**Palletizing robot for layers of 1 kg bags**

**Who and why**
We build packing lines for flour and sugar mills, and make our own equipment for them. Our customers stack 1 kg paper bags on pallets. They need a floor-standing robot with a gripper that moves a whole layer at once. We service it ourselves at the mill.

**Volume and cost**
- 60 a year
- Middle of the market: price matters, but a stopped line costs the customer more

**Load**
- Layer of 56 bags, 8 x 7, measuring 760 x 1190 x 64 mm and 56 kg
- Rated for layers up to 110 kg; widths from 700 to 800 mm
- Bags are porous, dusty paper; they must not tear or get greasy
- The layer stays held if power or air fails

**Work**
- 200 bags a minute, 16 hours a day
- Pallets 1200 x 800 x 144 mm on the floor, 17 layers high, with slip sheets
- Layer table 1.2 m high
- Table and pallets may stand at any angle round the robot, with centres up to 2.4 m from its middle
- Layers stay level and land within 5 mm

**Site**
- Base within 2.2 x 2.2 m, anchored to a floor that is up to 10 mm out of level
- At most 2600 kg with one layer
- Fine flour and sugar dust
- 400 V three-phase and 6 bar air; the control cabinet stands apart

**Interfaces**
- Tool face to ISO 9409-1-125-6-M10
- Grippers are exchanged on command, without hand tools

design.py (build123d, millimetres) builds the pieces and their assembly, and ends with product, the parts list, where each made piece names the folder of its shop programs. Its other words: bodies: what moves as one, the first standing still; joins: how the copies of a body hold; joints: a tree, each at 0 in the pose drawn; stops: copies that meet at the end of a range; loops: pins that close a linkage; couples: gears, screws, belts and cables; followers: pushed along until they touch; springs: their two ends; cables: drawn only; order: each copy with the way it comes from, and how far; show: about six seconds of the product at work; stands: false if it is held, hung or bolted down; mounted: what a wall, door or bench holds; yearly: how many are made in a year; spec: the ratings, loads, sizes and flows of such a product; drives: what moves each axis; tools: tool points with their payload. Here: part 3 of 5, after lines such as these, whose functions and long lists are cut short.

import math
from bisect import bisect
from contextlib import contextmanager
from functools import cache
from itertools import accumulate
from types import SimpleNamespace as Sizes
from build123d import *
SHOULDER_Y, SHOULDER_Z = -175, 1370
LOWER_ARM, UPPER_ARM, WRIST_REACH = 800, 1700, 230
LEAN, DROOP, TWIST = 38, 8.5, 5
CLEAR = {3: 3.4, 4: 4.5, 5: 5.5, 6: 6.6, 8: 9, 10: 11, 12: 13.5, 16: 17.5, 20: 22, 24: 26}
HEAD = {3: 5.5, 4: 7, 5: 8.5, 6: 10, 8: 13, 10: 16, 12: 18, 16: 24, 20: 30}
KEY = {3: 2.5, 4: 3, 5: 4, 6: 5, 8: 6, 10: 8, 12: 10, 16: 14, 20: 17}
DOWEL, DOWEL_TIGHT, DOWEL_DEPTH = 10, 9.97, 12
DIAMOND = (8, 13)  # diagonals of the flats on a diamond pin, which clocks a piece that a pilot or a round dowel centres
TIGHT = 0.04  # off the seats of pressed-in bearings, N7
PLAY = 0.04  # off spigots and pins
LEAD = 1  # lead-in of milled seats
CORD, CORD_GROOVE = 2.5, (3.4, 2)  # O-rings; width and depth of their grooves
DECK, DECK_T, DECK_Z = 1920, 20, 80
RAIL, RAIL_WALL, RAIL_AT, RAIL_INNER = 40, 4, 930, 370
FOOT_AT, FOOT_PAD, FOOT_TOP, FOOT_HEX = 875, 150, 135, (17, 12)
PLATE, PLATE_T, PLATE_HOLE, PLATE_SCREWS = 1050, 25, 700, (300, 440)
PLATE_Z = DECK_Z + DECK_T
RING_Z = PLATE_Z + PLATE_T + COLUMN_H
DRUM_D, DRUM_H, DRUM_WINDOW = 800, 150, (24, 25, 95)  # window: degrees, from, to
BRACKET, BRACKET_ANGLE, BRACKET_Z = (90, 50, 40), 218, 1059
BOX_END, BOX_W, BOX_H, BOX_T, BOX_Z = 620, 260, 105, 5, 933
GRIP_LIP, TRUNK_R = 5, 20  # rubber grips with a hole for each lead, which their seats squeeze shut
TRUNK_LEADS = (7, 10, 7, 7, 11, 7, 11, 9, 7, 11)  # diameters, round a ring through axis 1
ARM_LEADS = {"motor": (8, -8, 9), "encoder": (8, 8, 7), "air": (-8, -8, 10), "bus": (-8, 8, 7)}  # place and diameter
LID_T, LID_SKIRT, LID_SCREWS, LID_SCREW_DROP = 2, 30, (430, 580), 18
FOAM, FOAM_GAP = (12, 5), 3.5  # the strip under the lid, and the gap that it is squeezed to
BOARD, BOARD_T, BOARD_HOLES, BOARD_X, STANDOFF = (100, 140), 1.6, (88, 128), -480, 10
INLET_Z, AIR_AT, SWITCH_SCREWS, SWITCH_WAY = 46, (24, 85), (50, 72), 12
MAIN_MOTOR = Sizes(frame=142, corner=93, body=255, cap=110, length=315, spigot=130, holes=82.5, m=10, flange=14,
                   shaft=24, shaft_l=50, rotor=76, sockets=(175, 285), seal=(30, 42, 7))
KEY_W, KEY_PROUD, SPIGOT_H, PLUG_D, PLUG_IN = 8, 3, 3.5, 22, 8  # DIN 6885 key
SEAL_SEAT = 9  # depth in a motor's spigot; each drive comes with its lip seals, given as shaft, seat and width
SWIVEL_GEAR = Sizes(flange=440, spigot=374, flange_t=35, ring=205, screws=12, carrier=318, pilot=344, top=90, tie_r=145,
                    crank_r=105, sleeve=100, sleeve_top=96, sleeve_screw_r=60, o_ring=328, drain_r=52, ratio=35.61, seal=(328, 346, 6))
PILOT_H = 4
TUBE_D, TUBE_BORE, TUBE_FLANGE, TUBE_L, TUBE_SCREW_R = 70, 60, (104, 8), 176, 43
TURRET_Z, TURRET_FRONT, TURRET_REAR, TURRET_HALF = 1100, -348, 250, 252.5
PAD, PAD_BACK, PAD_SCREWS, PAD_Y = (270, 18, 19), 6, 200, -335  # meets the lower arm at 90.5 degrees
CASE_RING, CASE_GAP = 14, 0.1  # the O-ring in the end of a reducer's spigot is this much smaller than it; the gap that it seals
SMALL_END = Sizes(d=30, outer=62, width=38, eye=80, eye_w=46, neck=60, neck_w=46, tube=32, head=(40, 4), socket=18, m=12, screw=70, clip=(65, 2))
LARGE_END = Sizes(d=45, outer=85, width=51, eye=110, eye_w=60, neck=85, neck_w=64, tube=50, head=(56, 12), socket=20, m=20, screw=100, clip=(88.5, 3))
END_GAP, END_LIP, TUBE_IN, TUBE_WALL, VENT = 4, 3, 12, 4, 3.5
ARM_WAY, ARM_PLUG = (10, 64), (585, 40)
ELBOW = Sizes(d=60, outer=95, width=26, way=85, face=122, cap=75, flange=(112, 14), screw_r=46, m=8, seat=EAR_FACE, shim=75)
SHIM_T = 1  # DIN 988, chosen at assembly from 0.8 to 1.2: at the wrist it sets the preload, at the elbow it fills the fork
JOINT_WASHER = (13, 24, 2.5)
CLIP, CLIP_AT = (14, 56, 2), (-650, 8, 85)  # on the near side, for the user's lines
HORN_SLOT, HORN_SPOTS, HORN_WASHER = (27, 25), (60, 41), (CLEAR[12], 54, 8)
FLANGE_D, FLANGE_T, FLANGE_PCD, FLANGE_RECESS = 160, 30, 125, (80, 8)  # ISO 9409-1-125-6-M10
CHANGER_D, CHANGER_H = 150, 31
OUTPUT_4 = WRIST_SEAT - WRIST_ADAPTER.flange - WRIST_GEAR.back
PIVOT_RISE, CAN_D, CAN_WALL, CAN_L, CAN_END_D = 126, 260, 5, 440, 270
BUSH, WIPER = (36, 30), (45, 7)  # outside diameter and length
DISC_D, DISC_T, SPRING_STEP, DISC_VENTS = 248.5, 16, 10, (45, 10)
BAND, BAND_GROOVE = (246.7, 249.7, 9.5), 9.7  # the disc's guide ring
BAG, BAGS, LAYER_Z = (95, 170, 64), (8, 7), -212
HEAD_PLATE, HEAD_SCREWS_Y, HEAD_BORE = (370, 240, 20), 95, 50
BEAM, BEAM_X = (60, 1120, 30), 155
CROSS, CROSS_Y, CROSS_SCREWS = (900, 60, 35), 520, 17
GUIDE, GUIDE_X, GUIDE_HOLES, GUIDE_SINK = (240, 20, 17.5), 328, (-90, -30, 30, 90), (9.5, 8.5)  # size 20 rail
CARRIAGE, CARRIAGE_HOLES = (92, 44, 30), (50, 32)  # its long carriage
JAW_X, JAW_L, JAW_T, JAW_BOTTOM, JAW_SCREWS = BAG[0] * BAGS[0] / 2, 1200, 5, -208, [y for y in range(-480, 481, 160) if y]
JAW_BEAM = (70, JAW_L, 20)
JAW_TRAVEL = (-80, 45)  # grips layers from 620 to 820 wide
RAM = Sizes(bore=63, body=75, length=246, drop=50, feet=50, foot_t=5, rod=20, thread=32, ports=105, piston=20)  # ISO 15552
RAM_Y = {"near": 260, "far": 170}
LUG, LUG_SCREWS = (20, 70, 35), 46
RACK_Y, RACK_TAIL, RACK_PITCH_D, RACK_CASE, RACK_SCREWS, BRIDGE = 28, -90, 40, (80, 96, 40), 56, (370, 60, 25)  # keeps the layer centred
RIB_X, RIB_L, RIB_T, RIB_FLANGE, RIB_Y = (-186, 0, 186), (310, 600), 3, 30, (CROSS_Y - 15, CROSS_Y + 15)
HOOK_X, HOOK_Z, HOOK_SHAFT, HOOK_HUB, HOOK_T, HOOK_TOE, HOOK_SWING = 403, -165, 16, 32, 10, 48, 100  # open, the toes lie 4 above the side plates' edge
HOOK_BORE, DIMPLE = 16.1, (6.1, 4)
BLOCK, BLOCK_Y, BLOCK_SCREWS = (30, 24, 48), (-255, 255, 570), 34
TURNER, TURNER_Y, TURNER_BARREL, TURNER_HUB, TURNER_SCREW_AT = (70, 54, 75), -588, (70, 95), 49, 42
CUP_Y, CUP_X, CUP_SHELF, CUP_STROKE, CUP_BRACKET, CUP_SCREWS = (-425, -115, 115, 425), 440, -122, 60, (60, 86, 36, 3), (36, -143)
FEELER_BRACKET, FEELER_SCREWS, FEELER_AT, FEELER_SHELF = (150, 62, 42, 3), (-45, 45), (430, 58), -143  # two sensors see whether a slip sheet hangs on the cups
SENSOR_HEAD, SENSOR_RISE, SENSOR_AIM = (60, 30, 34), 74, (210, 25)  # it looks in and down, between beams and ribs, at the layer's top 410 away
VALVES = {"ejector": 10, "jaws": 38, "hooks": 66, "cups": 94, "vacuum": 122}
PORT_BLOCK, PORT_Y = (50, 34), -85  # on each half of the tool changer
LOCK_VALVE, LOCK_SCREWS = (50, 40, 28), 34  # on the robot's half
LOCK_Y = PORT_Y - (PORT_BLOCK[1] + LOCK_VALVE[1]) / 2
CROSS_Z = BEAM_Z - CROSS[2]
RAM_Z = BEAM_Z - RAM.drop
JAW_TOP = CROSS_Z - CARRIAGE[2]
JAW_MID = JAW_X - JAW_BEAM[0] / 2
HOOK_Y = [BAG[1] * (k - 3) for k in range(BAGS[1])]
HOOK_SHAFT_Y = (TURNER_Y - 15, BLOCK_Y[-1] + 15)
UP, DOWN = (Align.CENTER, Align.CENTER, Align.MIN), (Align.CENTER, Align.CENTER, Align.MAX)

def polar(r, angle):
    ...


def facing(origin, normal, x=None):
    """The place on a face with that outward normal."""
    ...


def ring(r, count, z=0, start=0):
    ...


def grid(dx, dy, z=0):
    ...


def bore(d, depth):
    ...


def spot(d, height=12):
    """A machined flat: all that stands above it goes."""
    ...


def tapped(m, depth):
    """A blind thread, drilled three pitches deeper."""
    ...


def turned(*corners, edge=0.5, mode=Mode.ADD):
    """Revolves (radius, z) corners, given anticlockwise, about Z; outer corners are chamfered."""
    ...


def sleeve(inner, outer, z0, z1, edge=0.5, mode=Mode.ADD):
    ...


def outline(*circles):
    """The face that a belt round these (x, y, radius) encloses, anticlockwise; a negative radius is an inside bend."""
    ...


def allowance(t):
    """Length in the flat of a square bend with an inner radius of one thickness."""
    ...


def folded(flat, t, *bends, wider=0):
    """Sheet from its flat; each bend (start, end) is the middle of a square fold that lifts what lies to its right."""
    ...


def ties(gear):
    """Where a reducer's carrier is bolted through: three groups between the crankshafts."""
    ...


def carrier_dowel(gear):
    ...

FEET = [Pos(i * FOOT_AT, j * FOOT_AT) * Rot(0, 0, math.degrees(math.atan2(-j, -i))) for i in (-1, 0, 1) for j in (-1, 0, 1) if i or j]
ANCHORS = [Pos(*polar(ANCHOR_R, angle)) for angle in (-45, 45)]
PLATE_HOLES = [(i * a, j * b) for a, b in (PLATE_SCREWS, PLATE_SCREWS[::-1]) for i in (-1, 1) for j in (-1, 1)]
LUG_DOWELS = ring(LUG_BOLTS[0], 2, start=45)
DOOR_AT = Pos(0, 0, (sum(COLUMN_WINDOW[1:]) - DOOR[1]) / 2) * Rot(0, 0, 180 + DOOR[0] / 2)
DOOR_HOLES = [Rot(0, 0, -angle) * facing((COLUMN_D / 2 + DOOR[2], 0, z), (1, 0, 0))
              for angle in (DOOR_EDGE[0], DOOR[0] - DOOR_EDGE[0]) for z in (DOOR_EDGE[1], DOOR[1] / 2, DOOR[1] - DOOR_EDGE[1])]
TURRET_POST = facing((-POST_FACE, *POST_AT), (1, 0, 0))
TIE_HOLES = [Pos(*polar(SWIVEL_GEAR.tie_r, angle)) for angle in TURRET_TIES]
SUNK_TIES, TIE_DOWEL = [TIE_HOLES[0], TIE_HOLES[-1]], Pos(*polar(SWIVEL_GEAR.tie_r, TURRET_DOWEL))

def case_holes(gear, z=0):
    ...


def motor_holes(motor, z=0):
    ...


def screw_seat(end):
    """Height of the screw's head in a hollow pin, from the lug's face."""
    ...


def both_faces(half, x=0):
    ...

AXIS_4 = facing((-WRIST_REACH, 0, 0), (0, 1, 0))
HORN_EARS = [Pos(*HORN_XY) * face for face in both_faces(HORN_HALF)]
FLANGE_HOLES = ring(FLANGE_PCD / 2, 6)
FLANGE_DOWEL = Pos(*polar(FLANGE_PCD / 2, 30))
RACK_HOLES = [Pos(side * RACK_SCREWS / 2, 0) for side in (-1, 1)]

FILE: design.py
def rib_flat():
    """X runs along the gripper; the flange lies across Y = 0, and the web is cut away toward the middle."""
    (inner, outer), fold = RIB_L, allowance(RIB_T)
    web = fold + CROSS_Z - (LAYER_Z + BAG[2]) - 2 - 2 * RIB_T
    root = RIB_FLANGE / 2 - 2 * RIB_T
    start, end = CROSS_Y - CROSS[1] / 2 - 20, CROSS_Y + CROSS[1] / 2
    with BuildSketch() as flat:
        Polygon((start, RIB_FLANGE / 2), (start, -root - fold - 12), (inner, -root - web + 14), (inner, -root - web), (outer, -root - web), (outer, -root - web + 24),
                (end, -root - fold - 12), (end, RIB_FLANGE / 2), align=None)
        with Locations([(y, 4) for y in RIB_Y]):
            Circle(CLEAR[5] / 2, mode=Mode.SUBTRACT)
    return flat.sketch, [((start, -root - fold / 2), (end, -root - fold / 2))]


def make_layer_rib():
    """Keeps the bags from riding up as the side plates close."""
    flat, bends = rib_flat()
    with BuildPart() as rib:
        add(folded(flat, RIB_T, *bends, wider=RIB_L[1]))
    return rib.part


JAW_PLANE = Plane((JAW_X, 0, 0), x_dir=(0, 1, 0), z_dir=(1, 0, 0))
JAW_UNDER = JAW_TOP - JAW_BEAM[2]
CARRIAGE_SCREWS = [Pos(0, side * CROSS_Y) * at for side in (-1, 1) for at in grid(*CARRIAGE_HOLES)]
LUG_SCREW_HOLES = [Pos(0, side * LUG_SCREWS / 2) for side in (-1, 1)]


def on_jaw(y, z):
    return facing((JAW_X + JAW_T, y, z), (1, 0, 0))


JAW_SCREW_Z = JAW_TOP - JAW_BEAM[2] / 2
SIDE_PLATE_HOLES = [on_jaw(y, JAW_SCREW_Z) for y in (*JAW_SCREWS, *FEELER_SCREWS)]
BLOCK_HOLES = [Pos(0, side * BLOCK_SCREWS / 2) for side in (-1, 1)]
CUP_HOLES = [Pos(side * CUP_SCREWS[0] / 2, 0) for side in (-1, 1)]


def make_jaw_beam():
    """Ties carriages, lugs and side plate together; it is drilled for the lugs of either side."""
    with BuildPart() as beam:
        Box(*JAW_BEAM, align=DOWN)
        with Locations(CARRIAGE_SCREWS):
            bore(CLEAR[5], JAW_BEAM[2])
        with Locations([(0, y) for y in (RACK_Y, *(side * y for y in RAM_Y.values() for side in (-1, 1)))]), Locations(LUG_SCREW_HOLES):
            bore(CLEAR[8], JAW_BEAM[2])
        with Locations(Pos(-JAW_MID - JAW_T, 0, -JAW_TOP)), Locations(SIDE_PLATE_HOLES):
            tapped(6, 14)
    return beam.part

def make_side_plate():
    """Drawn flat: X along the gripper, Y up."""
    with BuildPart() as plate:
        with BuildSketch():
            with Locations((0, JAW_BOTTOM)):
                RectangleRounded(JAW_L, JAW_TOP - JAW_BOTTOM, 6, align=(Align.CENTER, Align.MIN))
        extrude(amount=JAW_T)
        with Locations([(y, JAW_SCREW_Z, JAW_T) for y in (*JAW_SCREWS, *FEELER_SCREWS)]):
            bore(CLEAR[6], JAW_T)
        with Locations([(y, HOOK_Z, JAW_T) for y in (*BLOCK_Y, TURNER_Y)]), Locations(BLOCK_HOLES):
            bore(5, JAW_T)
        with Locations([(y, CUP_SCREWS[1], JAW_T) for y in CUP_Y]), Locations(CUP_HOLES):
            bore(5, JAW_T)
    return plate.part


def make_jaw_lug():
    with BuildPart() as lug:
        Box(*LUG, align=UP)
        with Locations(facing((0, 0, 0), (0, 0, -1))), Locations(LUG_SCREW_HOLES):
            tapped(8, 18)
        with Locations(facing((-LUG[0] / 2, 0, RAM_Z - JAW_TOP), (-1, 0, 0))):
            bore(CLEAR[16], LUG[0])
    return lug.part


def make_hook_shaft():
    """Each set screw stands in a dimple."""
    with BuildPart() as shaft:
        Cylinder(HOOK_SHAFT / 2, HOOK_SHAFT_Y[1] - HOOK_SHAFT_Y[0], align=UP)
        with Locations([facing((HOOK_SHAFT / 2, 0, HOOK_SHAFT_Y[1] - y), (1, 0, 0)) for y in (*HOOK_Y, TURNER_Y + TURNER_SCREW_AT)]):
            bore(*DIMPLE)
    return shaft.part


HOOK_SCREW = facing((HOOK_HUB / 2, 0, HOOK_T / 2), (1, 0, 0))


def hook_outline():
    """X points away from the bags; the toe swings in under the layer's edge."""
    toe = LAYER_Z - HOOK_Z
    return outline((0, 0, HOOK_HUB / 2), (-10, toe + 4, -4), (1.5 - HOOK_TOE, toe - 1.5, 1.5), (-4, toe + 4, 12))


def make_hook():
    with BuildPart() as hook:
        extrude(hook_outline(), HOOK_T)
        with Locations((0, 0, HOOK_T)):
            bore(HOOK_BORE, HOOK_T)
        with Locations(HOOK_SCREW):
            bore(6, HOOK_HUB / 2)
    return hook.part


SHAFT_RISE = HOOK_X - JAW_X - JAW_T


def make_shaft_block():
    high, wide, long = BLOCK
    with BuildPart() as block:
        Box(wide, long, high, align=UP)
        with Locations(facing((wide / 2, 0, SHAFT_RISE), (1, 0, 0))):
            bore(HOOK_BORE, wide)
        with Locations(Pos(0, 0, high)), Locations(BLOCK_HOLES):
            bore(CLEAR[5], high)
    return block.part


def cup_bracket_flat():
    """Y = 0 is the line of its two screws."""
    wide, reach, leg, t = CUP_BRACKET
    top, fold = CUP_SHELF - CUP_SCREWS[1], allowance(t)
    with BuildSketch() as flat:
        with Locations((0, top - leg)):
            RectangleRounded(wide, leg + fold + reach - 4 * t, 6, align=(Align.CENTER, Align.MIN))
        with Locations(CUP_HOLES):
            Circle(CLEAR[5] / 2, mode=Mode.SUBTRACT)
        with Locations((0, top + fold + CUP_X - JAW_X - JAW_T - 4 * t)):
            Circle(11.25, mode=Mode.SUBTRACT)
    middle = top - 2 * t + fold / 2
    return flat.sketch, [((wide / 2, middle), (-wide / 2, middle))]


def make_cup_bracket():
    flat, bends = cup_bracket_flat()
    with BuildPart() as bracket:
        add(folded(flat, CUP_BRACKET[3], *bends))
    return bracket.part


def feeler_bracket_flat():
    """Y = 0 is the line of its two screws; the shelf folds out below them."""
    wide, reach, leg, t = FEELER_BRACKET
    low, fold = FEELER_SHELF - JAW_SCREW_Z, allowance(t)
    with BuildSketch() as flat:
        with Locations((0, low + leg)):
            RectangleRounded(wide, leg + fold + reach - 4 * t, 6, align=(Align.CENTER, Align.MAX))
        with Locations([(y, 0) for y in FEELER_SCREWS]):
            Circle(CLEAR[6] / 2, mode=Mode.SUBTRACT)
        with Locations([(side * FEELER_AT[1], low - fold - (FEELER_AT[0] - JAW_X - JAW_T) + 4 * t) for side in (-1, 1)]):
            Circle(9.25, mode=Mode.SUBTRACT)
    middle = low + 2 * t - fold / 2
    return flat.sketch, [((-wide / 2, middle), (wide / 2, middle))]


def make_sensor_bracket():
    flat, bends = feeler_bracket_flat()
    with BuildPart() as bracket:
        add(folded(flat, FEELER_BRACKET[3], *bends))
    return bracket.part


# ======================================================================== bought parts

def hexagon(flats, z0, z1, mode=Mode.ADD):
    with BuildSketch(Plane.XY.offset(z0)) as six:
        RegularPolygon(flats / 2, 6, major_radius=False)
    extrude(six.sketch, z1 - z0, mode=mode)


def make_screw(m, length):
    with BuildPart() as screw:
        turned((0, -length), (m / 2, -length), (m / 2, 0), (HEAD[m] / 2, 0), (HEAD[m] / 2, m), (0, m), edge=0)
        hexagon(KEY[m], 0.45 * m, m, Mode.SUBTRACT)
    return screw.part


def make_set_screw(m, length):
    with BuildPart() as screw:
        Cylinder(m / 2, length, align=DOWN)
        hexagon(m / 2, -0.4 * m, 0, Mode.SUBTRACT)
    return screw.part


def make_bolt(length):
    with BuildPart() as bolt:
        Cylinder(10, length, align=DOWN)
        hexagon(30, 0, 12.5)
    return bolt.part


def make_nut(m, flats, high):
    with BuildPart() as nut:
        hexagon(flats, 0, high)
        spot(m, high)
    return nut.part


def make_washer():
    with BuildPart() as washer:
        sleeve(*JOINT_WASHER[:2], 0, JOINT_WASHER[2], edge=0)
    return washer.part


def make_guide_bush():
    with BuildPart() as bush:
        sleeve(SMALL_END.tube + 0.12, BUSH[0] + TIGHT, -BUSH[1], 0, edge=0.4)
    return bush.part


def make_guide_ring():
    """A strip, with a gap between its ends."""
    with BuildPart() as band:
        sleeve(*BAND[:2], -BAND[2] / 2, BAND[2] / 2, edge=0)
        Box(CAN_D, 8, DISC_T, align=(Align.MIN, Align.CENTER, Align.CENTER), mode=Mode.SUBTRACT)
    return band.part


def make_lip_seal(shaft, outer, wide, tight=0.1):
    """A metal-cased shaft seal or wiper; one that comes in its unit is drawn as it sits."""
    lip, case = shaft / 2, (outer + tight) / 2
    with BuildPart() as seal:
        turned((lip + 2, 0), (case, 0), (case, wide), (case - 2, wide), (case - 2, 2), (lip + 3, 2), (lip + 2, wide), (lip, wide - 1), (lip, wide - 3), edge=0)
    return seal.part


def make_shim(pivot):
    with BuildPart() as shim:
        sleeve(pivot.d + 0.1, pivot.shim - 0.1, 0, SHIM_T, edge=0)
    return shim.part


def make_earth_lug():
    with BuildPart() as lug:
        sleeve(6.4, 12, 0, 1, edge=0)
        with Locations((9, 0, 0)):
            Box(8, 6, 1, align=UP)
        with Locations(facing((11, 0, 3), (1, 0, 0))):
            Cylinder(3, 12, align=UP)
    return lug.part


def make_line_clip():
    """A round foot, and a raised tongue under which a line is pushed."""
    wide, long, t = CLIP
    with BuildPart() as clip:
        with BuildSketch(Plane.YZ):
            Polygon((0, 0), (wide / 2, 0), (wide, 8), (long - wide / 2, 8), (long - wide / 2, 8 + t), (wide - 1, 8 + t), (wide / 2 - 1, t), (0, t), align=None)
        extrude(amount=wide / 2, both=True)
        Cylinder(wide / 2, t, align=UP)
        spot(CLEAR[6], t)
    return clip.part


def make_lid_seal():
    """Keeps falling flour out; the box breathes through the drum."""
    wide, thick = FOAM
    with BuildPart() as seal:
        with BuildSketch():
            for rim, mode in ((0, Mode.ADD), (wide, Mode.SUBTRACT)):
                add(Pos(-BOX_END + rim, 0) * Rectangle(BOX_END / 2, BOX_W - 2 * (LID_T + rim), align=(Align.MIN, Align.CENTER), mode=Mode.PRIVATE)
                    - Circle(DRUM_D / 2 + rim, mode=Mode.PRIVATE), mode=mode)
        extrude(amount=thick)
    return seal.part


def make_dowel(length):
    with BuildPart() as dowel:
        sleeve(0, DOWEL, 0, length, edge=1)
    return dowel.part


def make_diamond_pin(length, shank):
    """Above its round shank it bears only on two narrow lands, at +Y and -Y."""
    land = (DOWEL - PLAY) / 2
    with BuildPart() as pin:
        turned((0, 0), (DOWEL / 2, 0), (DOWEL / 2, shank), (land, shank + LEAD), (land, length), (0, length), edge=1)
        with BuildSketch(Plane.XY.offset(shank)):
            Circle(DOWEL)
            Polygon(*(polar(DIAMOND[k % 2] / 2, 90 * k) for k in range(4)), align=None, mode=Mode.SUBTRACT)
        extrude(amount=length - shank, mode=Mode.SUBTRACT)
    return pin.part


def make_o_ring(inner):
    with BuildPart() as o_ring:
        Torus((inner + CORD) / 2, CORD / 2)
    return o_ring.part


def o_ring_groove(inner, z, way):
    wide, deep = CORD_GROOVE
    sleeve(inner + CORD - wide, inner + CORD + wide, *sorted((z, z + way * deep)), edge=0, mode=Mode.SUBTRACT)


def make_race(d, outer, width, inside):
    """A bearing's inner ring with its rollers, or its outer ring."""
    mid = (d + outer) / 4 + (0 if inside else 0.03)
    track = [(mid, 0), (mid + (outer - d) / 8, width / 2), (mid, width)]
    with BuildPart() as race:
        turned(*([(d / 2, 0), *track, (d / 2, width)] if inside else [(outer / 2, 0), (outer / 2, width), *track[::-1]]), edge=0.6)
    return race.part


def make_circlip(end):
    groove, t = end.clip
    with BuildPart() as clip:
        sleeve(end.outer - 6, groove, 0, t, edge=0)
        Box(groove, 16, 3 * t, align=(Align.MIN, Align.CENTER, Align.CENTER), mode=Mode.SUBTRACT)
    return clip.part


FOOT_THREAD = FOOT_TOP - FOOT_HEX[1]


def make_levelling_foot():
    """The stud turns in its pad, by the hexagon on top."""
    with BuildPart() as foot:
        turned((0, 0), (FOOT_PAD / 2, 0), (FOOT_PAD / 2, 12), (44, 14), (24, 32), (12, 32), (12, FOOT_THREAD), (0, FOOT_THREAD), edge=1)
        hexagon(FOOT_HEX[0], FOOT_THREAD, FOOT_TOP)
        with Locations(Pos(0, 0, 14)), Locations(ANCHORS):
            bore(14, 14)
    return foot.part


def motor_inside(motor):
    """Where the room begins, the winding ends, the brake begins and the room ends."""
    start, end = motor.flange + 6, motor.body - 8
    return start, start + 0.68 * (end - start), start + 0.76 * (end - start), end


def motor_sockets(motor):
    return [facing((-r, 0, z), (-1, 0, 0), (0, 0, -1)) for r, z in zip((motor.frame / 2 + 1, motor.cap / 2 + 4), motor.sockets)]


def make_motor_housing(motor):
    start, _, _, end = motor_inside(motor)
    with BuildPart() as housing:
        with BuildSketch():
            Rectangle(motor.frame, motor.frame)
            Circle(motor.corner, mode=Mode.INTERSECT)
            with Locations(motor_holes(motor)):
                Circle(CLEAR[motor.m] / 2, mode=Mode.SUBTRACT)
        extrude(amount=motor.flange)
        with BuildSketch(Plane.XY.offset(motor.flange)):
            Rectangle(motor.frame - 4, motor.frame - 4)
            with Locations(ring(motor.holes + 10, 4, start=45)):
                Circle(HEAD[motor.m] / 2 + 13, mode=Mode.SUBTRACT)
        extrude(amount=motor.body - motor.flange)
        sleeve(0, motor.cap, motor.body - 10, motor.length, edge=5)
        sleeve(0, motor.spigot - PLAY, -SPIGOT_H, 1)
        o_ring_groove(motor.spigot + 3, 0, 1)
        sleeve(0, motor.frame - 28, start, end, edge=0, mode=Mode.SUBTRACT)
        sleeve(0, motor.cap - 24, motor.body + 4, motor.length - 6, edge=0, mode=Mode.SUBTRACT)
        sleeve(0, motor.shaft + 8, -SPIGOT_H, motor.body + 4, edge=0, mode=Mode.SUBTRACT)
        sleeve(0, motor.seal[1], -SPIGOT_H, SEAL_SEAT - SPIGOT_H, edge=0, mode=Mode.SUBTRACT)
        for z in (start - 10, end):
            sleeve(0, 52, z, z + 10, edge=0, mode=Mode.SUBTRACT)
        with Locations(motor_sockets(motor)):
            Cylinder(14, 9, align=DOWN)
            bore(PLUG_D, PLUG_IN + 1)
    return housing.part


def make_motor_part(motor, which):
    start, winding, brake, end = motor_inside(motor)
    room, shaft = motor.frame - 28, motor.shaft + 6
    inner, outer, z0, z1 = {"stator": (motor.rotor + 1.6, room, start + 3, winding), "brake": (shaft + 1, room, brake, end), "bearing": (shaft + 0.06, 52, 0, 10),
                            "encoder": (shaft + 1, motor.cap - 24, motor.body + 4, motor.body + 22)}[which]
    with BuildPart() as part:
        sleeve(inner, outer, z0, z1)
    return part.part


def make_motor_rotor(motor):
    start, winding, _, _ = motor_inside(motor)
    r, journal = motor.shaft / 2, motor.shaft / 2 + 3
    with BuildPart() as rotor:
        turned((0, -motor.shaft_l), (r, -motor.shaft_l), (r, -SPIGOT_H), (journal, -SPIGOT_H), (journal, start + 0.1), (motor.rotor / 2, start + 0.1),
               (motor.rotor / 2, winding - 4), (journal, winding - 4), (journal, motor.body + 20), (0, motor.body + 20))
        with Locations((0, 0, 3 - motor.shaft_l)):
            Box(r + KEY_PROUD, KEY_W - PLAY, motor.shaft_l - 12, align=(Align.MIN, Align.CENTER, Align.MIN))
        with Locations(facing((0, 0, -motor.shaft_l), (0, 0, -1))):
            tapped(8, 19)
    return rotor.part


PLUG_OUT = (34, 0, 30)


def make_plug():
    """A keyed, angled plug with a coupling nut."""
    with BuildPart() as plug:
        turned((0, -PLUG_IN), (PLUG_D / 2, -PLUG_IN), (PLUG_D / 2, 0), (14, 0), (14, 14), (11.5, 14), (11.5, 43), (0, 43), edge=1)
        with Locations(facing((0, 0, PLUG_OUT[2]), (1, 0, 0))):
            Cylinder(10.5, PLUG_OUT[0], align=UP)
    return plug.part


def gear_inside(gear):
    """The room for the two discs, between the carrier's flanges."""
    return 0.31 * gear.length, 0.6 * gear.length


def bearing_spans(gear):
    """From and to, for each of the two main bearings."""
    return [(z * gear.length, (z + 0.19) * gear.length) for z in (0.1, 0.62)]


def seal_span(gear):
    """From and to, for the lip seal in front of the first main bearing."""
    (start, _), _ = bearing_spans(gear)
    return start - gear.seal[2], start


def make_reducer_case(gear):
    with BuildPart() as case:
        r, (front, bed) = (gear.spigot - PLAY) / 2, seal_span(gear)
        turned((r - 12, front), (r, front), (r, gear.seat), (gear.flange / 2, gear.seat), (gear.flange / 2, gear.back), (r, gear.back), (r, gear.end), (r - 12, gear.end), edge=1)
        sleeve(0, gear.seal[1], front, bed, edge=0, mode=Mode.SUBTRACT)
        o_ring_groove(gear.spigot - CASE_RING, gear.end, -1)
        with Locations(case_holes(gear, gear.back)):
            bore(CLEAR[gear.m], gear.back - gear.seat)
    return case.part


def make_reducer_carrier(gear):
    low, high = gear_inside(gear)
    with BuildPart() as carrier:
        sleeve(gear.pinion + 6, gear.carrier, 0, low, edge=1)
        sleeve(gear.pinion + 6, gear.carrier, high, gear.length, edge=1)
        (front, _), (_, back) = bearing_spans(gear)
        for z0, z1 in ((1, front - PLAY), (back + PLAY, back + 5)):
            sleeve(gear.carrier - 10, gear.seal[0], z0, z1, edge=0)  # the main bearings' shoulders; the seal runs on the first
        with Locations(ties(gear)):
            Cylinder(gear.tie / 2 + 5, high + 1, align=UP)
        spot(gear.pilot, PILOT_H + 1)
        with Locations(carrier_dowel(gear)):
            spot(gear.dowel_hole, DOWEL_DEPTH)
        with Locations(Pos(0, 0, gear.length)):
            with Locations(ties(gear)):
                bore(CLEAR[gear.tie], gear.length)
                bore(HEAD[gear.tie] + 2, gear.tie + 2)
            with Locations(ring(gear.crank_r, 3)):
                bore(gear.pinion * 0.6, gear.length - 8)
    return carrier.part


def make_main_bearing(gear):
    (start, end), _ = bearing_spans(gear)
    with BuildPart() as bearing:
        sleeve(gear.carrier + 0.06, gear.spigot - PLAY - 24, 0, end - start)
    return bearing.part


def make_cycloid_disc(gear):
    low, high = gear_inside(gear)
    with BuildPart() as disc:
        sleeve(gear.pinion + 6, gear.spigot - 26, 0, (high - low) / 2 - 0.6, edge=0)
        with Locations(ties(gear)):
            spot(gear.tie + 15, high)
        with Locations(ring(gear.crank_r, 3)):
            spot(gear.pinion * 0.8, high)
    return disc.part


def make_eccentric_shaft(gear):
    low, high = gear_inside(gear)
    with BuildPart() as shaft:
        sleeve(0, gear.pinion * 0.6, 8, gear.length + 3)
        sleeve(0, gear.pinion * 0.8, low + 0.2, high - 0.2)
        sleeve(0, 2 * gear.crank_r - gear.pinion - 0.4, gear.length + 2, gear.length + 11)
    return shaft.part


def make_input_gear(gear):
    """Z = 0 is the motor's face."""
    motor = gear.motor
    with BuildPart() as pinion:
        turned((CLEAR[8] / 2, -motor.shaft_l - 6), (gear.pinion / 2, -motor.shaft_l - 6), (gear.pinion / 2, -6), (motor.shaft / 2, -6), (motor.shaft / 2, -motor.shaft_l), (CLEAR[8] / 2, -motor.shaft_l))
        with Locations((0, 0, -motor.shaft_l)):
            Box(motor.shaft / 2 + KEY_PROUD + 0.3, KEY_W, motor.shaft_l, align=(Align.MIN, Align.CENTER, Align.MIN), mode=Mode.SUBTRACT)
    return pinion.part


SWIVEL_PILLARS, SWIVEL_BEARINGS, SWIVEL_BEARING_W = ring(128, 3, start=60), (-34, 48), 24
SWIVEL_ENDS = (SWIVEL_BEARINGS[0] - SWIVEL_GEAR.seal[2], SWIVEL_BEARINGS[1] + SWIVEL_BEARING_W + SWIVEL_GEAR.seal[2])
SWIVEL_DRAIN = facing((-SWIVEL_GEAR.drain_r, 0, -38), (0, 0, -1))


def make_swivel_case():
    g, r, (low, high) = SWIVEL_GEAR, (SWIVEL_GEAR.spigot - PLAY) / 2, SWIVEL_ENDS
    with BuildPart() as case:
        turned((r - 14, low), (r, low), (r, 0), (g.flange / 2, 0), (g.flange / 2, g.flange_t), (r, g.flange_t), (r, high), (r - 14, high), edge=1)
        for z in (low, high - g.seal[2]):
            sleeve(0, g.seal[1], z, z + g.seal[2], edge=0, mode=Mode.SUBTRACT)
        with Locations(ring(g.ring, g.screws, g.flange_t)):
            bore(CLEAR[16], g.flange_t)
    return case.part


def make_swivel_carrier():
    g, r = SWIVEL_GEAR, SWIVEL_GEAR.carrier / 2
    with BuildPart() as carrier:
        sleeve(TUBE_D, g.carrier, -38, -8, edge=1)
        turned((g.sleeve / 2 + 0.04, 42), (r, 42), (r, 80), ((g.pilot - PLAY) / 2, 80), ((g.pilot - PLAY) / 2, g.top), (74, g.top), (74, 79.9), (g.sleeve / 2 + 0.04, 79.9), edge=1)
        for z0, z1 in ((-37, SWIVEL_BEARINGS[0] - PLAY), (SWIVEL_BEARINGS[1] + SWIVEL_BEARING_W + PLAY, 78)):
            sleeve(g.carrier - 10, g.seal[0], z0, z1, edge=0)  # the main bearings' shoulders, on which the seals run
        with Locations(Pos(0, 0, -9)), Locations(SWIVEL_PILLARS):
            Cylinder(28, 52, align=UP)
        with Locations(Pos(0, 0, g.top)):
            with Locations(TIE_HOLES):
                tapped(16, 32)
            with Locations(TIE_DOWEL):
                bore(DOWEL_TIGHT, DOWEL_DEPTH)
        o_ring_groove(g.o_ring, g.top, -1)
        with Locations(SWIVEL_DRAIN):
            bore(10, 30)
        with Locations(ring(g.crank_r, 3, 66)):
            bore(30, 96)
    return carrier.part


def make_swivel_bearing():
    with BuildPart() as bearing:
        sleeve(SWIVEL_GEAR.carrier + 0.06, SWIVEL_GEAR.spigot - PLAY - 28, 0, SWIVEL_BEARING_W)
    return bearing.part


def make_swivel_disc():
    with BuildPart() as disc:
        sleeve(SWIVEL_GEAR.sleeve + 10, SWIVEL_GEAR.spigot - 30, 0, 16, edge=0)
        with Locations(SWIVEL_PILLARS):
            spot(62, 16)
        with Locations(ring(SWIVEL_GEAR.crank_r, 3)):
            spot(42, 16)
    return disc.part


def make_swivel_eccentric():
    with BuildPart() as shaft:
        sleeve(0, 30, -30, 66)
        sleeve(0, 42, -7.5, 27)
        sleeve(0, 2 * SWIVEL_GEAR.crank_r - SWIVEL_GEAR.sleeve - 0.4, 29, 40)
    return shaft.part


def make_swivel_sleeve():
    """The reducer's hollow input gear."""
    g, r = SWIVEL_GEAR, (SWIVEL_GEAR.sleeve - PLAY) / 2
    with BuildPart() as part:
        turned((38, -7.9), (r, -7.9), (r, 80), (70, 80), (70, g.sleeve_top), (r, g.sleeve_top), (r, g.sleeve_top + 10), (38, g.sleeve_top + 10))
        with Locations(ring(g.sleeve_screw_r, 6, g.sleeve_top)):
            bore(6, g.sleeve_top - 80)
    return part.part


def make_buffer(d, high):
    with BuildPart() as buffer:
        turned((0, -12), (4, -12), (4, 0), (d / 2, 0), (d / 2 - 3, high), (0, high), edge=0)
    return buffer.part


def make_stop_pad():
    with BuildPart() as pad:
        Box(*PAD, align=UP)
        chamfer(pad.edges().group_by(Axis.Z)[-1], 2)
        with Locations([(side * PAD_SCREWS / 2, 0, PAD[2]) for side in (-1, 1)]):
            bore(CLEAR[6], PAD[2])
            bore(11, PAD[2] - PAD_BACK)
    return pad.part


def make_blanking_plug():
    with BuildPart() as plug:
        turned((0, -14), (12.4, -14), (12.4, 0), (ARM_PLUG[1] / 2 + 4, 0), (ARM_PLUG[1] / 2, 5), (0, 6), edge=0)
    return plug.part


TRUNK = [(*polar(TRUNK_R, 360 * lane / len(TRUNK_LEADS)), d) for lane, d in enumerate(TRUNK_LEADS)]


def make_harness_grip(hole, long, leads):
    """A rubber plug, slit to each of its holes (x, y, diameter)."""
    squeezed = hole / 2 + (1 if hole > 20 else 0.4)
    with BuildPart() as grip:
        turned((0, -long), (squeezed, -long), (squeezed, 0), (hole / 2 + GRIP_LIP, 0), (hole / 2 + GRIP_LIP, 4), (0, 4), edge=1)
        for x, y, d in leads:
            with Locations((x, y, 4)):
                bore(d, long + 4)
    return grip.part


def make_zero_switch():
    with BuildPart() as switch:
        Box(38, 34, 25, align=UP)
        chamfer(switch.edges().group_by(Axis.Z)[-1], 2)
        with Locations([(x - sum(SWITCH_SCREWS) / 2, 0, 25) for x in SWITCH_SCREWS]):
            bore(CLEAR[5], 25)
    return switch.part


def make_inlet(size):
    """A panel housing for the cabinet's power or signal cable. Each lead ends in a module of its own, which clips out of the housing's frame."""
    long, wide = size.hole
    with BuildPart() as inlet:
        with BuildSketch():
            RectangleRounded(*size.flange, 5)
            with Locations(grid(*size.screws)):
                Circle(CLEAR[4] / 2, mode=Mode.SUBTRACT)
        extrude(amount=5)
        with BuildSketch(Plane.XY.offset(-12)):
            RectangleRounded(long - 1, wide - 1, 3)
        extrude(amount=38)
        with Locations((0, 0, 26)):
            Box(long - 8, wide - 8, 12, align=DOWN, mode=Mode.SUBTRACT)
    return inlet.part


def make_air_inlet():
    with BuildPart() as fitting:
        sleeve(8, 16, -14, 24)
        hexagon(21, 0, 8)
        spot(8, 24)
    return fitting.part


def make_standoff():
    with BuildPart() as standoff:
        hexagon(5.5, 0, STANDOFF)
        Cylinder(1.5, 4, align=DOWN)
        with Locations((0, 0, STANDOFF)):
            bore(3, 7)
    return standoff.part


HOLDER_H, HOLDER_L, HOLDER_BACK, HOLDER_EYE = 26, 110, 30, (50, 20)  # the hose's eye: height and length


def make_hose_holder():
    """Clamps the bus lead in its barrel, and the air hose in an eye on its tip."""
    with BuildPart() as holder:
        turned((0, -12), (4, -12), (4, 0), (15, 0), (15, 11), (0, 11), edge=0)
        for (high, long), r, name in (((HOLDER_H, HOLDER_L), 18, "bus"), (HOLDER_EYE, 10, "air")):
            with Locations(facing((HOLDER_BACK - HOLDER_L, 0, high), (1, 0, 0))):
                Cylinder(r, long, align=UP)
                spot(ARM_LEADS[name][2], long)
    return holder.part


LOCK_HOLES = [facing((side * LOCK_SCREWS / 2, PORT_Y - PORT_BLOCK[1] / 2, LOCK_VALVE[2] / 2 - CHANGER_H), (0, -1, 0)) for side in (-1, 1)]


def make_changer_valve():
    """Bus node and valve: they lock and unlock the changer, read its locked, unlocked and tool-present switches, and pass air and bus on."""
    with BuildPart() as valve:
        with Locations((0, LOCK_Y, -CHANGER_H)):
            Box(*LOCK_VALVE, align=UP)
        with Locations(LOCK_HOLES):
            spot(CLEAR[5], LOCK_VALVE[1])
    return valve.part


def make_changer_master():
    r = FLANGE_RECESS[0] / 2 - PLAY / 2
    with BuildPart() as master:
        turned((0, -CHANGER_H - 18), (30, -CHANGER_H - 18), (30, -CHANGER_H), (CHANGER_D / 2, -CHANGER_H), (CHANGER_D / 2, 0), (r, 0), (r, 6), (0, 6), edge=1)
        with Locations((0, PORT_Y, -CHANGER_H)):
            Box(*PORT_BLOCK, CHANGER_H - 3, align=UP)
        with Locations(facing((0, 0, -CHANGER_H), (0, 0, -1))), Locations(FLANGE_HOLES):
            bore(CLEAR[10], CHANGER_H)
            bore(18, 11)
        with Locations(Rot(0, 0, -60) * FLANGE_DOWEL):
            bore(DOWEL_TIGHT, DOWEL_DEPTH)
        with Locations(LOCK_HOLES):
            tapped(5, 12)
    return master.part


def make_changer_tool():
    with BuildPart() as tool:
        turned((0, -6), (HEAD_BORE / 2 - 0.1, -6), (HEAD_BORE / 2 - 0.1, 0), (CHANGER_D / 2, 0), (CHANGER_D / 2, CHANGER_H), (30, CHANGER_H), (30, CHANGER_H - 20), (0, CHANGER_H - 20), edge=1)
        with Locations((0, PORT_Y, CHANGER_H)):
            Box(*PORT_BLOCK, CHANGER_H - 3, align=DOWN)
        with Locations(facing((0, 0, 0), (0, 0, -1))), Locations(FLANGE_HOLES):
            tapped(10, 20)
        with Locations(FLANGE_DOWEL):
            spot(DOWEL, DOWEL_DEPTH)
    return tool.part


def make_guide_rail():
    with BuildPart() as guide:
        Box(*GUIDE, align=DOWN)
        with Locations([(0, side * GUIDE[1] / 2, -10) for side in (-1, 1)]):
            Box(GUIDE[0], 5, 5, mode=Mode.SUBTRACT)
        with Locations([facing((x, 0, -GUIDE[2]), (0, 0, -1)) for x in GUIDE_HOLES]):
            bore(CLEAR[5], GUIDE[2])
            bore(*GUIDE_SINK)
    return guide.part


def make_carriage():
    long, wide, high = CARRIAGE
    with BuildPart() as carriage:
        with Locations((0, 0, -high)):
            Box(long, wide, high - 4.6, align=UP)
        Box(long, GUIDE[1] + 0.1, GUIDE[2] + 0.3, align=DOWN, mode=Mode.SUBTRACT)
        with Locations([(0, side * GUIDE[1] / 2, -10) for side in (-1, 1)]):
            Box(long, 4.9, 4.9)
        with Locations(facing((0, 0, -high), (0, 0, -1))), Locations(grid(*CARRIAGE_HOLES)):
            tapped(5, 7)
    return carriage.part


ROD_END = JAW_MID - LUG[0] / 2
ROD_TIP = [(RAM.rod / 2, ROD_END), (8, ROD_END), (8, ROD_END + RAM.thread), (0, ROD_END + RAM.thread)]


def make_ram_barrel():
    """Air cylinder on feet, along Z; Y points to the beams."""
    half, t = RAM.length / 2, RAM.foot_t
    with BuildPart() as ram:
        with BuildSketch(Plane.XY.offset(-half)):
            RectangleRounded(RAM.body, RAM.body, 9)
        extrude(amount=RAM.length)
        sleeve(0, 45, half - 1, half + 24)
        for side in (-1, 1):
            with Locations((0, RAM.drop - t / 2, side * (half + 22.5))):
                Box(RAM.body, t, 45)
            with Locations((0, RAM.drop - 15, side * (half + t / 2))):
                Box(RAM.body, 30, t)
        sleeve(0, RAM.bore, JAW_TRAVEL[0], JAW_TRAVEL[1] + RAM.piston, edge=0, mode=Mode.SUBTRACT)
        spot(RAM.rod + 0.06, RAM.length)
        with Locations([facing((i * RAM.feet / 2, RAM.drop, j * BEAM_X), (0, 1, 0)) for i in (-1, 1) for j in (-1, 1)]):
            bore(CLEAR[8], t)
    return ram.part


def make_ram_rod():
    r = RAM.bore / 2 - 0.03
    with BuildPart() as rod:
        turned((0, 0), (r, 0), (r, RAM.piston), (RAM.rod / 2, RAM.piston), *ROD_TIP)
    return rod.part


RACK_WHEEL, RACK_DROP = (2 * RACK_Y - RAM.rod - 0.4, 20), RAM.drop - BRIDGE[2]


def make_rack_case():
    with BuildPart() as case:
        Box(*RACK_CASE, align=DOWN)
        with Locations([facing((0, side * RACK_Y, -RACK_DROP), (1, 0, 0)) for side in (-1, 1)]):
            Cylinder(RAM.rod / 2 + 0.03, RACK_CASE[0], mode=Mode.SUBTRACT)
        with Locations((0, 0, -RACK_DROP)):
            Cylinder(RACK_PITCH_D / 2 + 1, RACK_WHEEL[1] + 0.2, mode=Mode.SUBTRACT)
            Cylinder(6.03, RACK_WHEEL[1] + 8.2, mode=Mode.SUBTRACT)
        with Locations(RACK_HOLES):
            bore(CLEAR[8], RACK_CASE[2])
    return case.part


def make_rack_pinion():
    with BuildPart() as pinion:
        Cylinder(RACK_WHEEL[0] / 2, RACK_WHEEL[1])
        Cylinder(6, RACK_WHEEL[1] + 8)
    return pinion.part


def make_round_rack():
    with BuildPart() as rack:
        turned((0, RACK_TAIL), (RAM.rod / 2, RACK_TAIL), *ROD_TIP)
    return rack.part


def make_turner_case():
    """Rack-and-pinion air actuator; it lies on the side plate like the shaft blocks, its barrel upright."""
    wide, long, high = TURNER
    with BuildPart() as case:
        Box(*TURNER, align=UP)
        with Locations(facing((0, long / 2, high / 2), (0, 1, 0))):
            Cylinder(TURNER_BARREL[0] / 2 - 0.5, TURNER_BARREL[1], align=UP)
        with Locations(facing((wide / 2, 0, SHAFT_RISE), (1, 0, 0))):
            bore(26.06, wide - 2)
        with Locations(Pos(0, 0, high)), Locations(BLOCK_HOLES):
            bore(CLEAR[5], high)
    return case.part


TURNER_SCREW = facing((HOOK_HUB / 2, 0, TURNER_SCREW_AT), (1, 0, 0))


def make_turner_hub():
    face, floor = TURNER[0] / 2 + 0.1, HOOK_SHAFT_Y[0] - TURNER_Y
    with BuildPart() as hub:
        turned((0, 2.2 - face), (13, 2.2 - face), (13, face), (HOOK_HUB / 2, face), (HOOK_HUB / 2, TURNER_HUB), (HOOK_SHAFT / 2, TURNER_HUB), (HOOK_SHAFT / 2, floor), (0, floor))
        with Locations(TURNER_SCREW):
            bore(6, HOOK_HUB / 2)
    return hub.part


CUP_PISTON = (80, 92)


def make_cup_cylinder():
    with BuildPart() as cylinder:
        turned((5.03, -16), (11, -16), (11, 0), (17, 0), (17, 122), (8, 130), (0, 130), (0, CUP_PISTON[1]), (12.5, CUP_PISTON[1]),
               (12.5, CUP_PISTON[0] - CUP_STROKE), (5.03, CUP_PISTON[0] - CUP_STROKE))
    return cylinder.part


def make_cup_rod():
    low, high = CUP_PISTON
    with BuildPart() as rod:
        turned((0, -40), (4, -40), (4, -28), (5, -28), (5, low), (12.47, low), (12.47, high), (0, high))
    return rod.part


def make_sheet_cup():
    with BuildPart() as cup:
        turned((0, -18), (12, -20), (25, -38), (28, -38), (19, -22), (23, -17), (10, -10), (10, 0), (4, 0), (4, -14), (0, -14), edge=0)
    return cup.part


def make_valve_island():
    """Filter-regulator, pressure switch, ejector and four solenoid valves on one rail; check valves keep jaws and hooks shut if the air fails, and a hand valve on each vents them."""
    with BuildPart() as island:
        Box(2 * BEAM_X + 40, 100, 10, align=UP)
        with Locations([(x, 0, 10) for x in VALVES.values()]):
            Box(25, 96, 52, align=UP)
        with Locations((-80, 0, 10)):
            Cylinder(28, 60, align=UP)
        with Locations([(VALVES[name], 0, 62) for name in ("jaws", "hooks")]):
            Cylinder(8, 20, align=UP)  # lockable hand valves
        with Locations([(side * BEAM_X, 0, 10) for side in (-1, 1)]):
            bore(CLEAR[6], 10)
    return island.part


def make_terminal_box():
    with BuildPart() as box:
        Box(2 * BEAM_X + 40, 90, 10, align=UP)
        with Locations((-20, 0, 10)):
            Box(220, 90, 55, align=UP)
        fillet(box.edges().group_by(Axis.Z)[-1], 5)
        with Locations([(side * BEAM_X, 0, 10) for side in (-1, 1)]):
            bore(CLEAR[6], 10)
    return box.part


SENSOR_EYE = Pos(0, 0, SENSOR_RISE) * Rot(0, 0, SENSOR_AIM[0]) * Rot(0, SENSOR_AIM[1], 0)


def make_layer_sensor():
    """Its head is set on a swivel; the lens looks along the head's X."""
    with BuildPart() as sensor:
        turned((0, -10), (3, -10), (3, 0), (7, 0), (7, SENSOR_RISE), (0, SENSOR_RISE), edge=0)
        with Locations(SENSOR_EYE):
            Box(*SENSOR_HEAD)
            with Locations(facing((SENSOR_HEAD[0] / 2, 0, 0), (1, 0, 0))):
                Cylinder(10, 4, align=UP)
    return sensor.part


def make_sheet_sensor():
    """An M18 barrel with a plastic horn; Z = 0 is the shelf's underside."""
    with BuildPart() as sensor:
        turned((0, -62), (14, -62), (14, -54), (10, -36), (10, -4), (12, -4), (12, 0), (9, 0), (9, 22), (0, 22))
    return sensor.part


def make_layer():
    """56 bags, squeezed together."""
    with BuildPart() as layer:
        Box(BAG[0] * BAGS[0] - 10, BAG[1] * BAGS[1] - 10, BAG[2] / 2)
        with BuildPart(mode=Mode.PRIVATE) as bag:
            Box(*BAG)
            chamfer(bag.edges().filter_by(Axis.Z, reverse=True), 7)
        with GridLocations(*BAG[:2], *BAGS):
            add(bag.part)
    return layer.part


# ======================================================================== where each copy goes, in the order of assembly
# Socket screws are class 12.9; on and in aluminium they are tightened as 8.8.
# All screws and nuts are set with thread locker; the plugs and the metal joint faces of the grease rooms get liquid sealant

def side_view(y, z, angle=0):
    return Pos(0, y, z) * Plane.YZ.location * Rot(0, 0, angle)


def point(at, *xyz):
    return (at * Pos(*xyz)).position if xyz else at.position


def way_of(at, *xyz):
    return point(at, *(xyz or (0, 0, 1))) - at.position


def listed(vector):
    return [round(v, 6) for v in vector]


FLIP = Rot(180, 0, 0)
TURRET = Pos(0, 0, TURRET_Z)
LOWER = side_view(SHOULDER_Y, SHOULDER_Z, 90 + LEAN)
CRANK_AT = side_view(SHOULDER_Y, SHOULDER_Z, DROOP)
ELBOW_AT = point(LOWER, LOWER_ARM, 0, 0)
UPPER, LEVER = side_view(ELBOW_AT.Y, ELBOW_AT.Z, DROOP), side_view(ELBOW_AT.Y, ELBOW_AT.Z)
WRIST_AT = point(UPPER, -UPPER_ARM, 0, 0)
HAND = side_view(WRIST_AT.Y, WRIST_AT.Z)
CASE_4 = HAND * AXIS_4 * Pos(0, 0, OUTPUT_4)
FLANGE = CASE_4 * Rot(0, 0, TWIST - 90)
GRIPPER = FLANGE * Pos(0, 0, -FLANGE_T - 2 * CHANGER_H)
JAWS = {"near": GRIPPER, "far": GRIPPER * Rot(0, 0, 180)}

POST_LUG = TURRET * TURRET_POST

places, bodies, joins, joints, loops, stops, couples, followers, drives, springs = {}, {"base": []}, [], [], [], [], [], [], [], []
steps, plugs = [[]], {}


def copy(piece, body, at):
    places.setdefault(piece, []).append(at)
    bodies.setdefault(body, []).append(name := f"{piece}-{len(places[piece])}")
    return name


def step(names, way=None, travel=150, path=None):
    move = {"path": [listed(leg) for leg in path]} if path else {"from": listed(Vector(way).normalized()), "travel": travel} if way else {}
    steps[-1].append({"put": names, **move})


def put(piece, body, at, way=None, travel=150):
    """One copy, which comes along its own +Z unless a way is given; the first of a group just lies there."""
    name = copy(piece, body, at)
    step([name], tuple(way or way_of(at)) if steps[-1] else None, travel)
    return name


def put_all(piece, body, ats, travel=60):
    names = [copy(piece, body, at) for at in ats]
    for way in dict.fromkeys(tuple(listed(way_of(at))) for at in ats):
        step([name for name, at in zip(names, ats) if tuple(listed(way_of(at))) == way], way, travel)
    return names


def screws(m, length, body, on, holes, rise=0):
    return put_all(f"Screw M{m}x{length}", body, [on * at * Pos(0, 0, rise) for at in holes], length + 5)


@contextmanager
def aside(name, way=None, travel=300, path=None):
    """What is put inside is built first, and then goes on as one."""
    steps.append([])
    yield
    group = steps.pop()
    first = not any("put" in s for s in steps[-1])
    (steps[-1]).append({"group": name, "steps": group})
    step(["@" + name], None if first else way and tuple(way), travel, None if first else path)


def join(how, one, *others):
    joins.extend([one, other, how] for other in others)


def hinge(name, on, moves, at, axis, **more):
    joints.append({"name": name, "type": "hinge", "on": on, "moves": moves, "at": listed(at), "axis": listed(axis), **more})


def slide(name, on, moves, at, axis, **more):
    joints.append({"name": name, "type": "slide", "on": on, "moves": moves, "at": listed(at), "axis": listed(axis), **more})


def bearing(kind, outer_body, inner_body, at, travel=80):
    names = [copy(f"{kind} outer ring", outer_body, at), copy(f"{kind} inner ring", inner_body, at)]
    step(names, tuple(way_of(at)), travel)
    return names


def o_ring(inner, body, at, way):
    """In the groove of the face at `at`; the groove lies against `way`."""
    return put(f"O-ring {inner}", body, at * Pos(0, 0, -way * (CORD_GROOVE[1] - CORD / 2)), way_of(at, 0, 0, way), 70)


def radial(at):
    """The same place, with its X pointing away from the centre."""
    return at * Rot(0, 0, math.degrees(math.atan2(at.position.Y, at.position.X)))


def dowel(tight_in, body, at, piece="Dowel 10x20"):
    """Pressed half way into the face at `at`; a diamond pin has its play along X."""
    join("press", tight_in, put(piece, body, at * Pos(0, 0, -10), travel=80))


def dowel_pair(tight_in, z, holes, travel=60):
    """A round dowel and a diamond pin, on opposite sides of axis 1."""
    for piece, at in zip(("Dowel 10x40", "Diamond pin 10x40"), holes):
        join("press", tight_in, put(piece, "base", Pos(0, 0, z) * radial(at), travel=travel))


def servo(size, motor, body, rotor_body, at):
    """A servo motor as it is bought: housing, stator, rotor, two bearings, shaft seal, brake and encoder."""
    start, _, _, end = motor_inside(motor)
    parts = [copy(f"{size} motor {part}", body, at) for part in ("housing", "stator", "brake", "encoder")]
    parts += [copy(f"{size} motor bearing", body, at * Pos(0, 0, z)) for z in (start - 10, end)]
    parts += [copy(f"{size} motor seal", body, at * Pos(0, 0, SEAL_SEAT - SPIGOT_H) * FLIP)]
    rotor = copy(f"{size} motor rotor", rotor_body, at)
    step([*parts, rotor])
    o_ring(motor.spigot + 3, body, at, -1)
    hinge(rotor_body, body, rotor_body, at.position, way_of(at))
    return parts[1], rotor


def plug_in(axis, motor, body, at, turns):
    plugs[axis] = [at * socket * Rot(0, 0, turn) for socket, turn in zip(motor_sockets(motor), turns)]
    put_all("Motor plug", body, plugs[axis], 20)


def reducer(size, gear, fixed, moving, case_at, carrier_at):
    """An in-line cycloidal reducer as it is bought; gives its carrier and one of its eccentric shafts."""
    low, high = gear_inside(gear)
    parts = [copy(f"{size} reducer case", fixed, case_at), copy(f"{size} reducer carrier", moving, carrier_at)]
    parts += [copy(f"{size} reducer main bearing", fixed, case_at * Pos(0, 0, z)) for z, _ in bearing_spans(gear)]
    parts += [copy(f"{size} reducer seal", fixed, case_at * Pos(0, 0, seal_span(gear)[0]))]
    parts += [copy(f"{size} reducer disc", moving, carrier_at * Pos(0, 0, z)) for z in (low + 0.4, (low + high) / 2 + 0.2)]
    parts += [copy(f"{size} reducer eccentric", moving, carrier_at * at) for at in ring(gear.crank_r, 3)]
    step(parts, tuple(way_of(case_at)) if steps[-1] else None, 150)
    return parts[1], parts[-1]


def in_line_drive(axis, size, gear, body, at, eccentric, sense, rated, peak, speed, turns):
    """The motor with the reducer's input gear keyed and screwed to its shaft."""
    motor, rotor_body = gear.motor, f"{axis} rotor"
    with aside(f"{axis} motor", way_of(at), 90):
        pair = servo(size, motor, body, rotor_body, at)
        pinion = put(f"{size} reducer input gear", rotor_body, at, -way_of(at), 70)
        screws(8, 20, rotor_body, at * FLIP, [Pos(0, 0, motor.shaft_l + 6)])
    screws(motor.m, 30 if motor is MAIN_MOTOR else 25, body, at, motor_holes(motor, motor.flange))
    couples.append({"follows": rotor_body, "drive": axis, "ratio": sense * gear.ratio, "between": [pinion, eccentric], "unit": True})
    drives.append({"joint": axis, "by": list(pair), "rated": rated, "peak": peak, "speed": speed, "brake": True})


def end_bearing(size, eye, eye_at, body, lug_body):
    """Bearing, circlip and spacer in a rod's eye."""
    end = SMALL_END if size == "Small" else LARGE_END
    bearing(f"{size} end bearing", body, lug_body, eye_at * Pos(0, 0, END_LIP))
    join("snap", eye, put(f"{size} circlip", body, eye_at * Pos(0, 0, END_LIP + end.width), travel=20))
    put(f"{size} spacer", lug_body, eye_at * Pos(0, 0, -END_GAP), -way_of(eye_at), 20)


def eye_place(lug, toward):
    along = toward - lug.position
    return Plane(point(lug, 0, 0, END_GAP), x_dir=(0, along.Y, along.Z), z_dir=way_of(lug)).location


def pin_through(size, lug, lug_body, then=(0, 300, 0)):
    """Pin and screw come from the rear, and then go in along their axis."""
    end = SMALL_END if size == "Small" else LARGE_END
    for piece, rise, travel in ((f"{size} pin", 0, end.socket + END_GAP + end.eye_w), (f"Screw M{end.m}x{end.screw}", screw_seat(end), end.screw + end.m)):
        step([copy(piece, lug_body, lug * Pos(0, 0, rise))], path=[way_of(lug) * (travel + 5), then] if then else [way_of(lug) * 160])


def link_rod(piece, size, body, ends, path, horn=False):
    """A tube welded to two eyes; it is hinged at its first end and closes a parallelogram at its second."""
    end = SMALL_END if size == "Small" else LARGE_END
    (first, first_body), (second, second_body) = ends
    eyes = [eye_place(first, second.position), eye_place(second, first.position)]
    with aside(body, path=path):
        tube = put(piece, body, eyes[0] * facing((end.neck - TUBE_IN, 0, end.eye_w / 2), (1, 0, 0)))
        root = tube
        if horn:
            join("weld", tube, root := put("Rod collar", body, eyes[0] * facing((end.neck, 0, end.eye_w / 2), (1, 0, 0)), way_of(eyes[0], -1, 0, 0), 80))
        names = [put(f"{size} eye", body, at, way_of(at, -1, 0, 0), 40) for at in eyes]
        join("weld", root, names[0])
        join("weld", tube, names[1])
        for name, at, (_, lug_body) in zip(names, eyes, ends):
            end_bearing(size, name, at, body, lug_body)
    pin_through(size, first, first_body, then=None if horn else (0, 300, 0))
    if horn:
        put("Horn pin", second_body, second, travel=160)
        put("Horn washer", second_body, HAND * HORN_EARS[0], travel=60)
        screws(end.m, 30, second_body, HAND, HORN_EARS[:1], HORN_WASHER[2])
    else:
        pin_through(size, second, second_body)
    hinge(body, first_body, body, point(eyes[0], 0, 0, end.eye_w / 2), (1, 0, 0))
    loops.append({"between": [body, second_body], "at": listed(point(eyes[1], 0, 0, end.eye_w / 2)), "axis": [1, 0, 0]})


def pivot(size, sizes, body, at):
    """The shaft goes through both ears; the caps locate it, and clamp the bearings' inner rings through shims."""
    put(f"{size} shaft", body, at, travel=2 * sizes.seat + 30)
    for face in both_faces(sizes.seat):
        put(f"{size} shim", body, at * face * Pos(0, 0, sizes.face - sizes.seat), travel=110)
        put(f"{size} cap", body, at * face, travel=110)
        screws(sizes.m, 30 if sizes is ELBOW else 25, body, at * face, ring(sizes.screw_r, 4, start=45), sizes.flange[1])
        screws(12, 35 if sizes is ELBOW else 30, body, at * face, [Pos()], sizes.flange[1])


def build_stand():
    deck = put("Deck", "base", Pos(0, 0, DECK_Z))
    level = DECK_Z - RAIL / 2
    rails = [put("Long rail", "base", facing((0, side * RAIL_AT, level), (1, 0, 0)), (0, 0, -1)) for side in (-1, 1)]
    rails += [put("Short rail", "base", facing((x, 0, level), (0, -1, 0)), (0, 0, -1)) for x in (-RAIL_AT, -RAIL_INNER, RAIL_INNER, RAIL_AT)]
    join("weld", deck, *rails)
    step([copy("Levelling foot", "base", at) for at in FEET], (0, 0, -1), FOOT_TOP)
    put_all("Nut M24", "base", [Pos(0, 0, PLATE_Z) * at for at in FEET])
    column_at = Pos(0, 0, PLATE_Z + PLATE_T)
    with aside("pedestal", (0, 0, 1)):
        plate = put("Foot plate", "base", Pos(0, 0, PLATE_Z))
        join("weld", put("Column", "base", column_at), plate, top := put("Top ring", "base", Pos(0, 0, RING_Z)))
    dowel_pair(top, RING_Z, LUG_DOWELS)
    screws(16, 45, "base", Pos(0, 0, PLATE_Z + PLATE_T), [Pos(*xy) for xy in PLATE_HOLES])


def close_column():
    at = Pos(0, 0, PLATE_Z + PLATE_T) * DOOR_AT
    put("Column door", "base", at, (-1, 0, 0))
    screws(6, 12, "base", at, DOOR_HOLES)


BOX = Pos(0, 0, BOX_Z)
SWITCH = Rot(0, 0, BRACKET_ANGLE) * Pos(DRUM_D / 2, 0, BRACKET_Z)
BOARD_AT = BOX * Pos(BOARD_X, 0, BOX_T + STANDOFF)
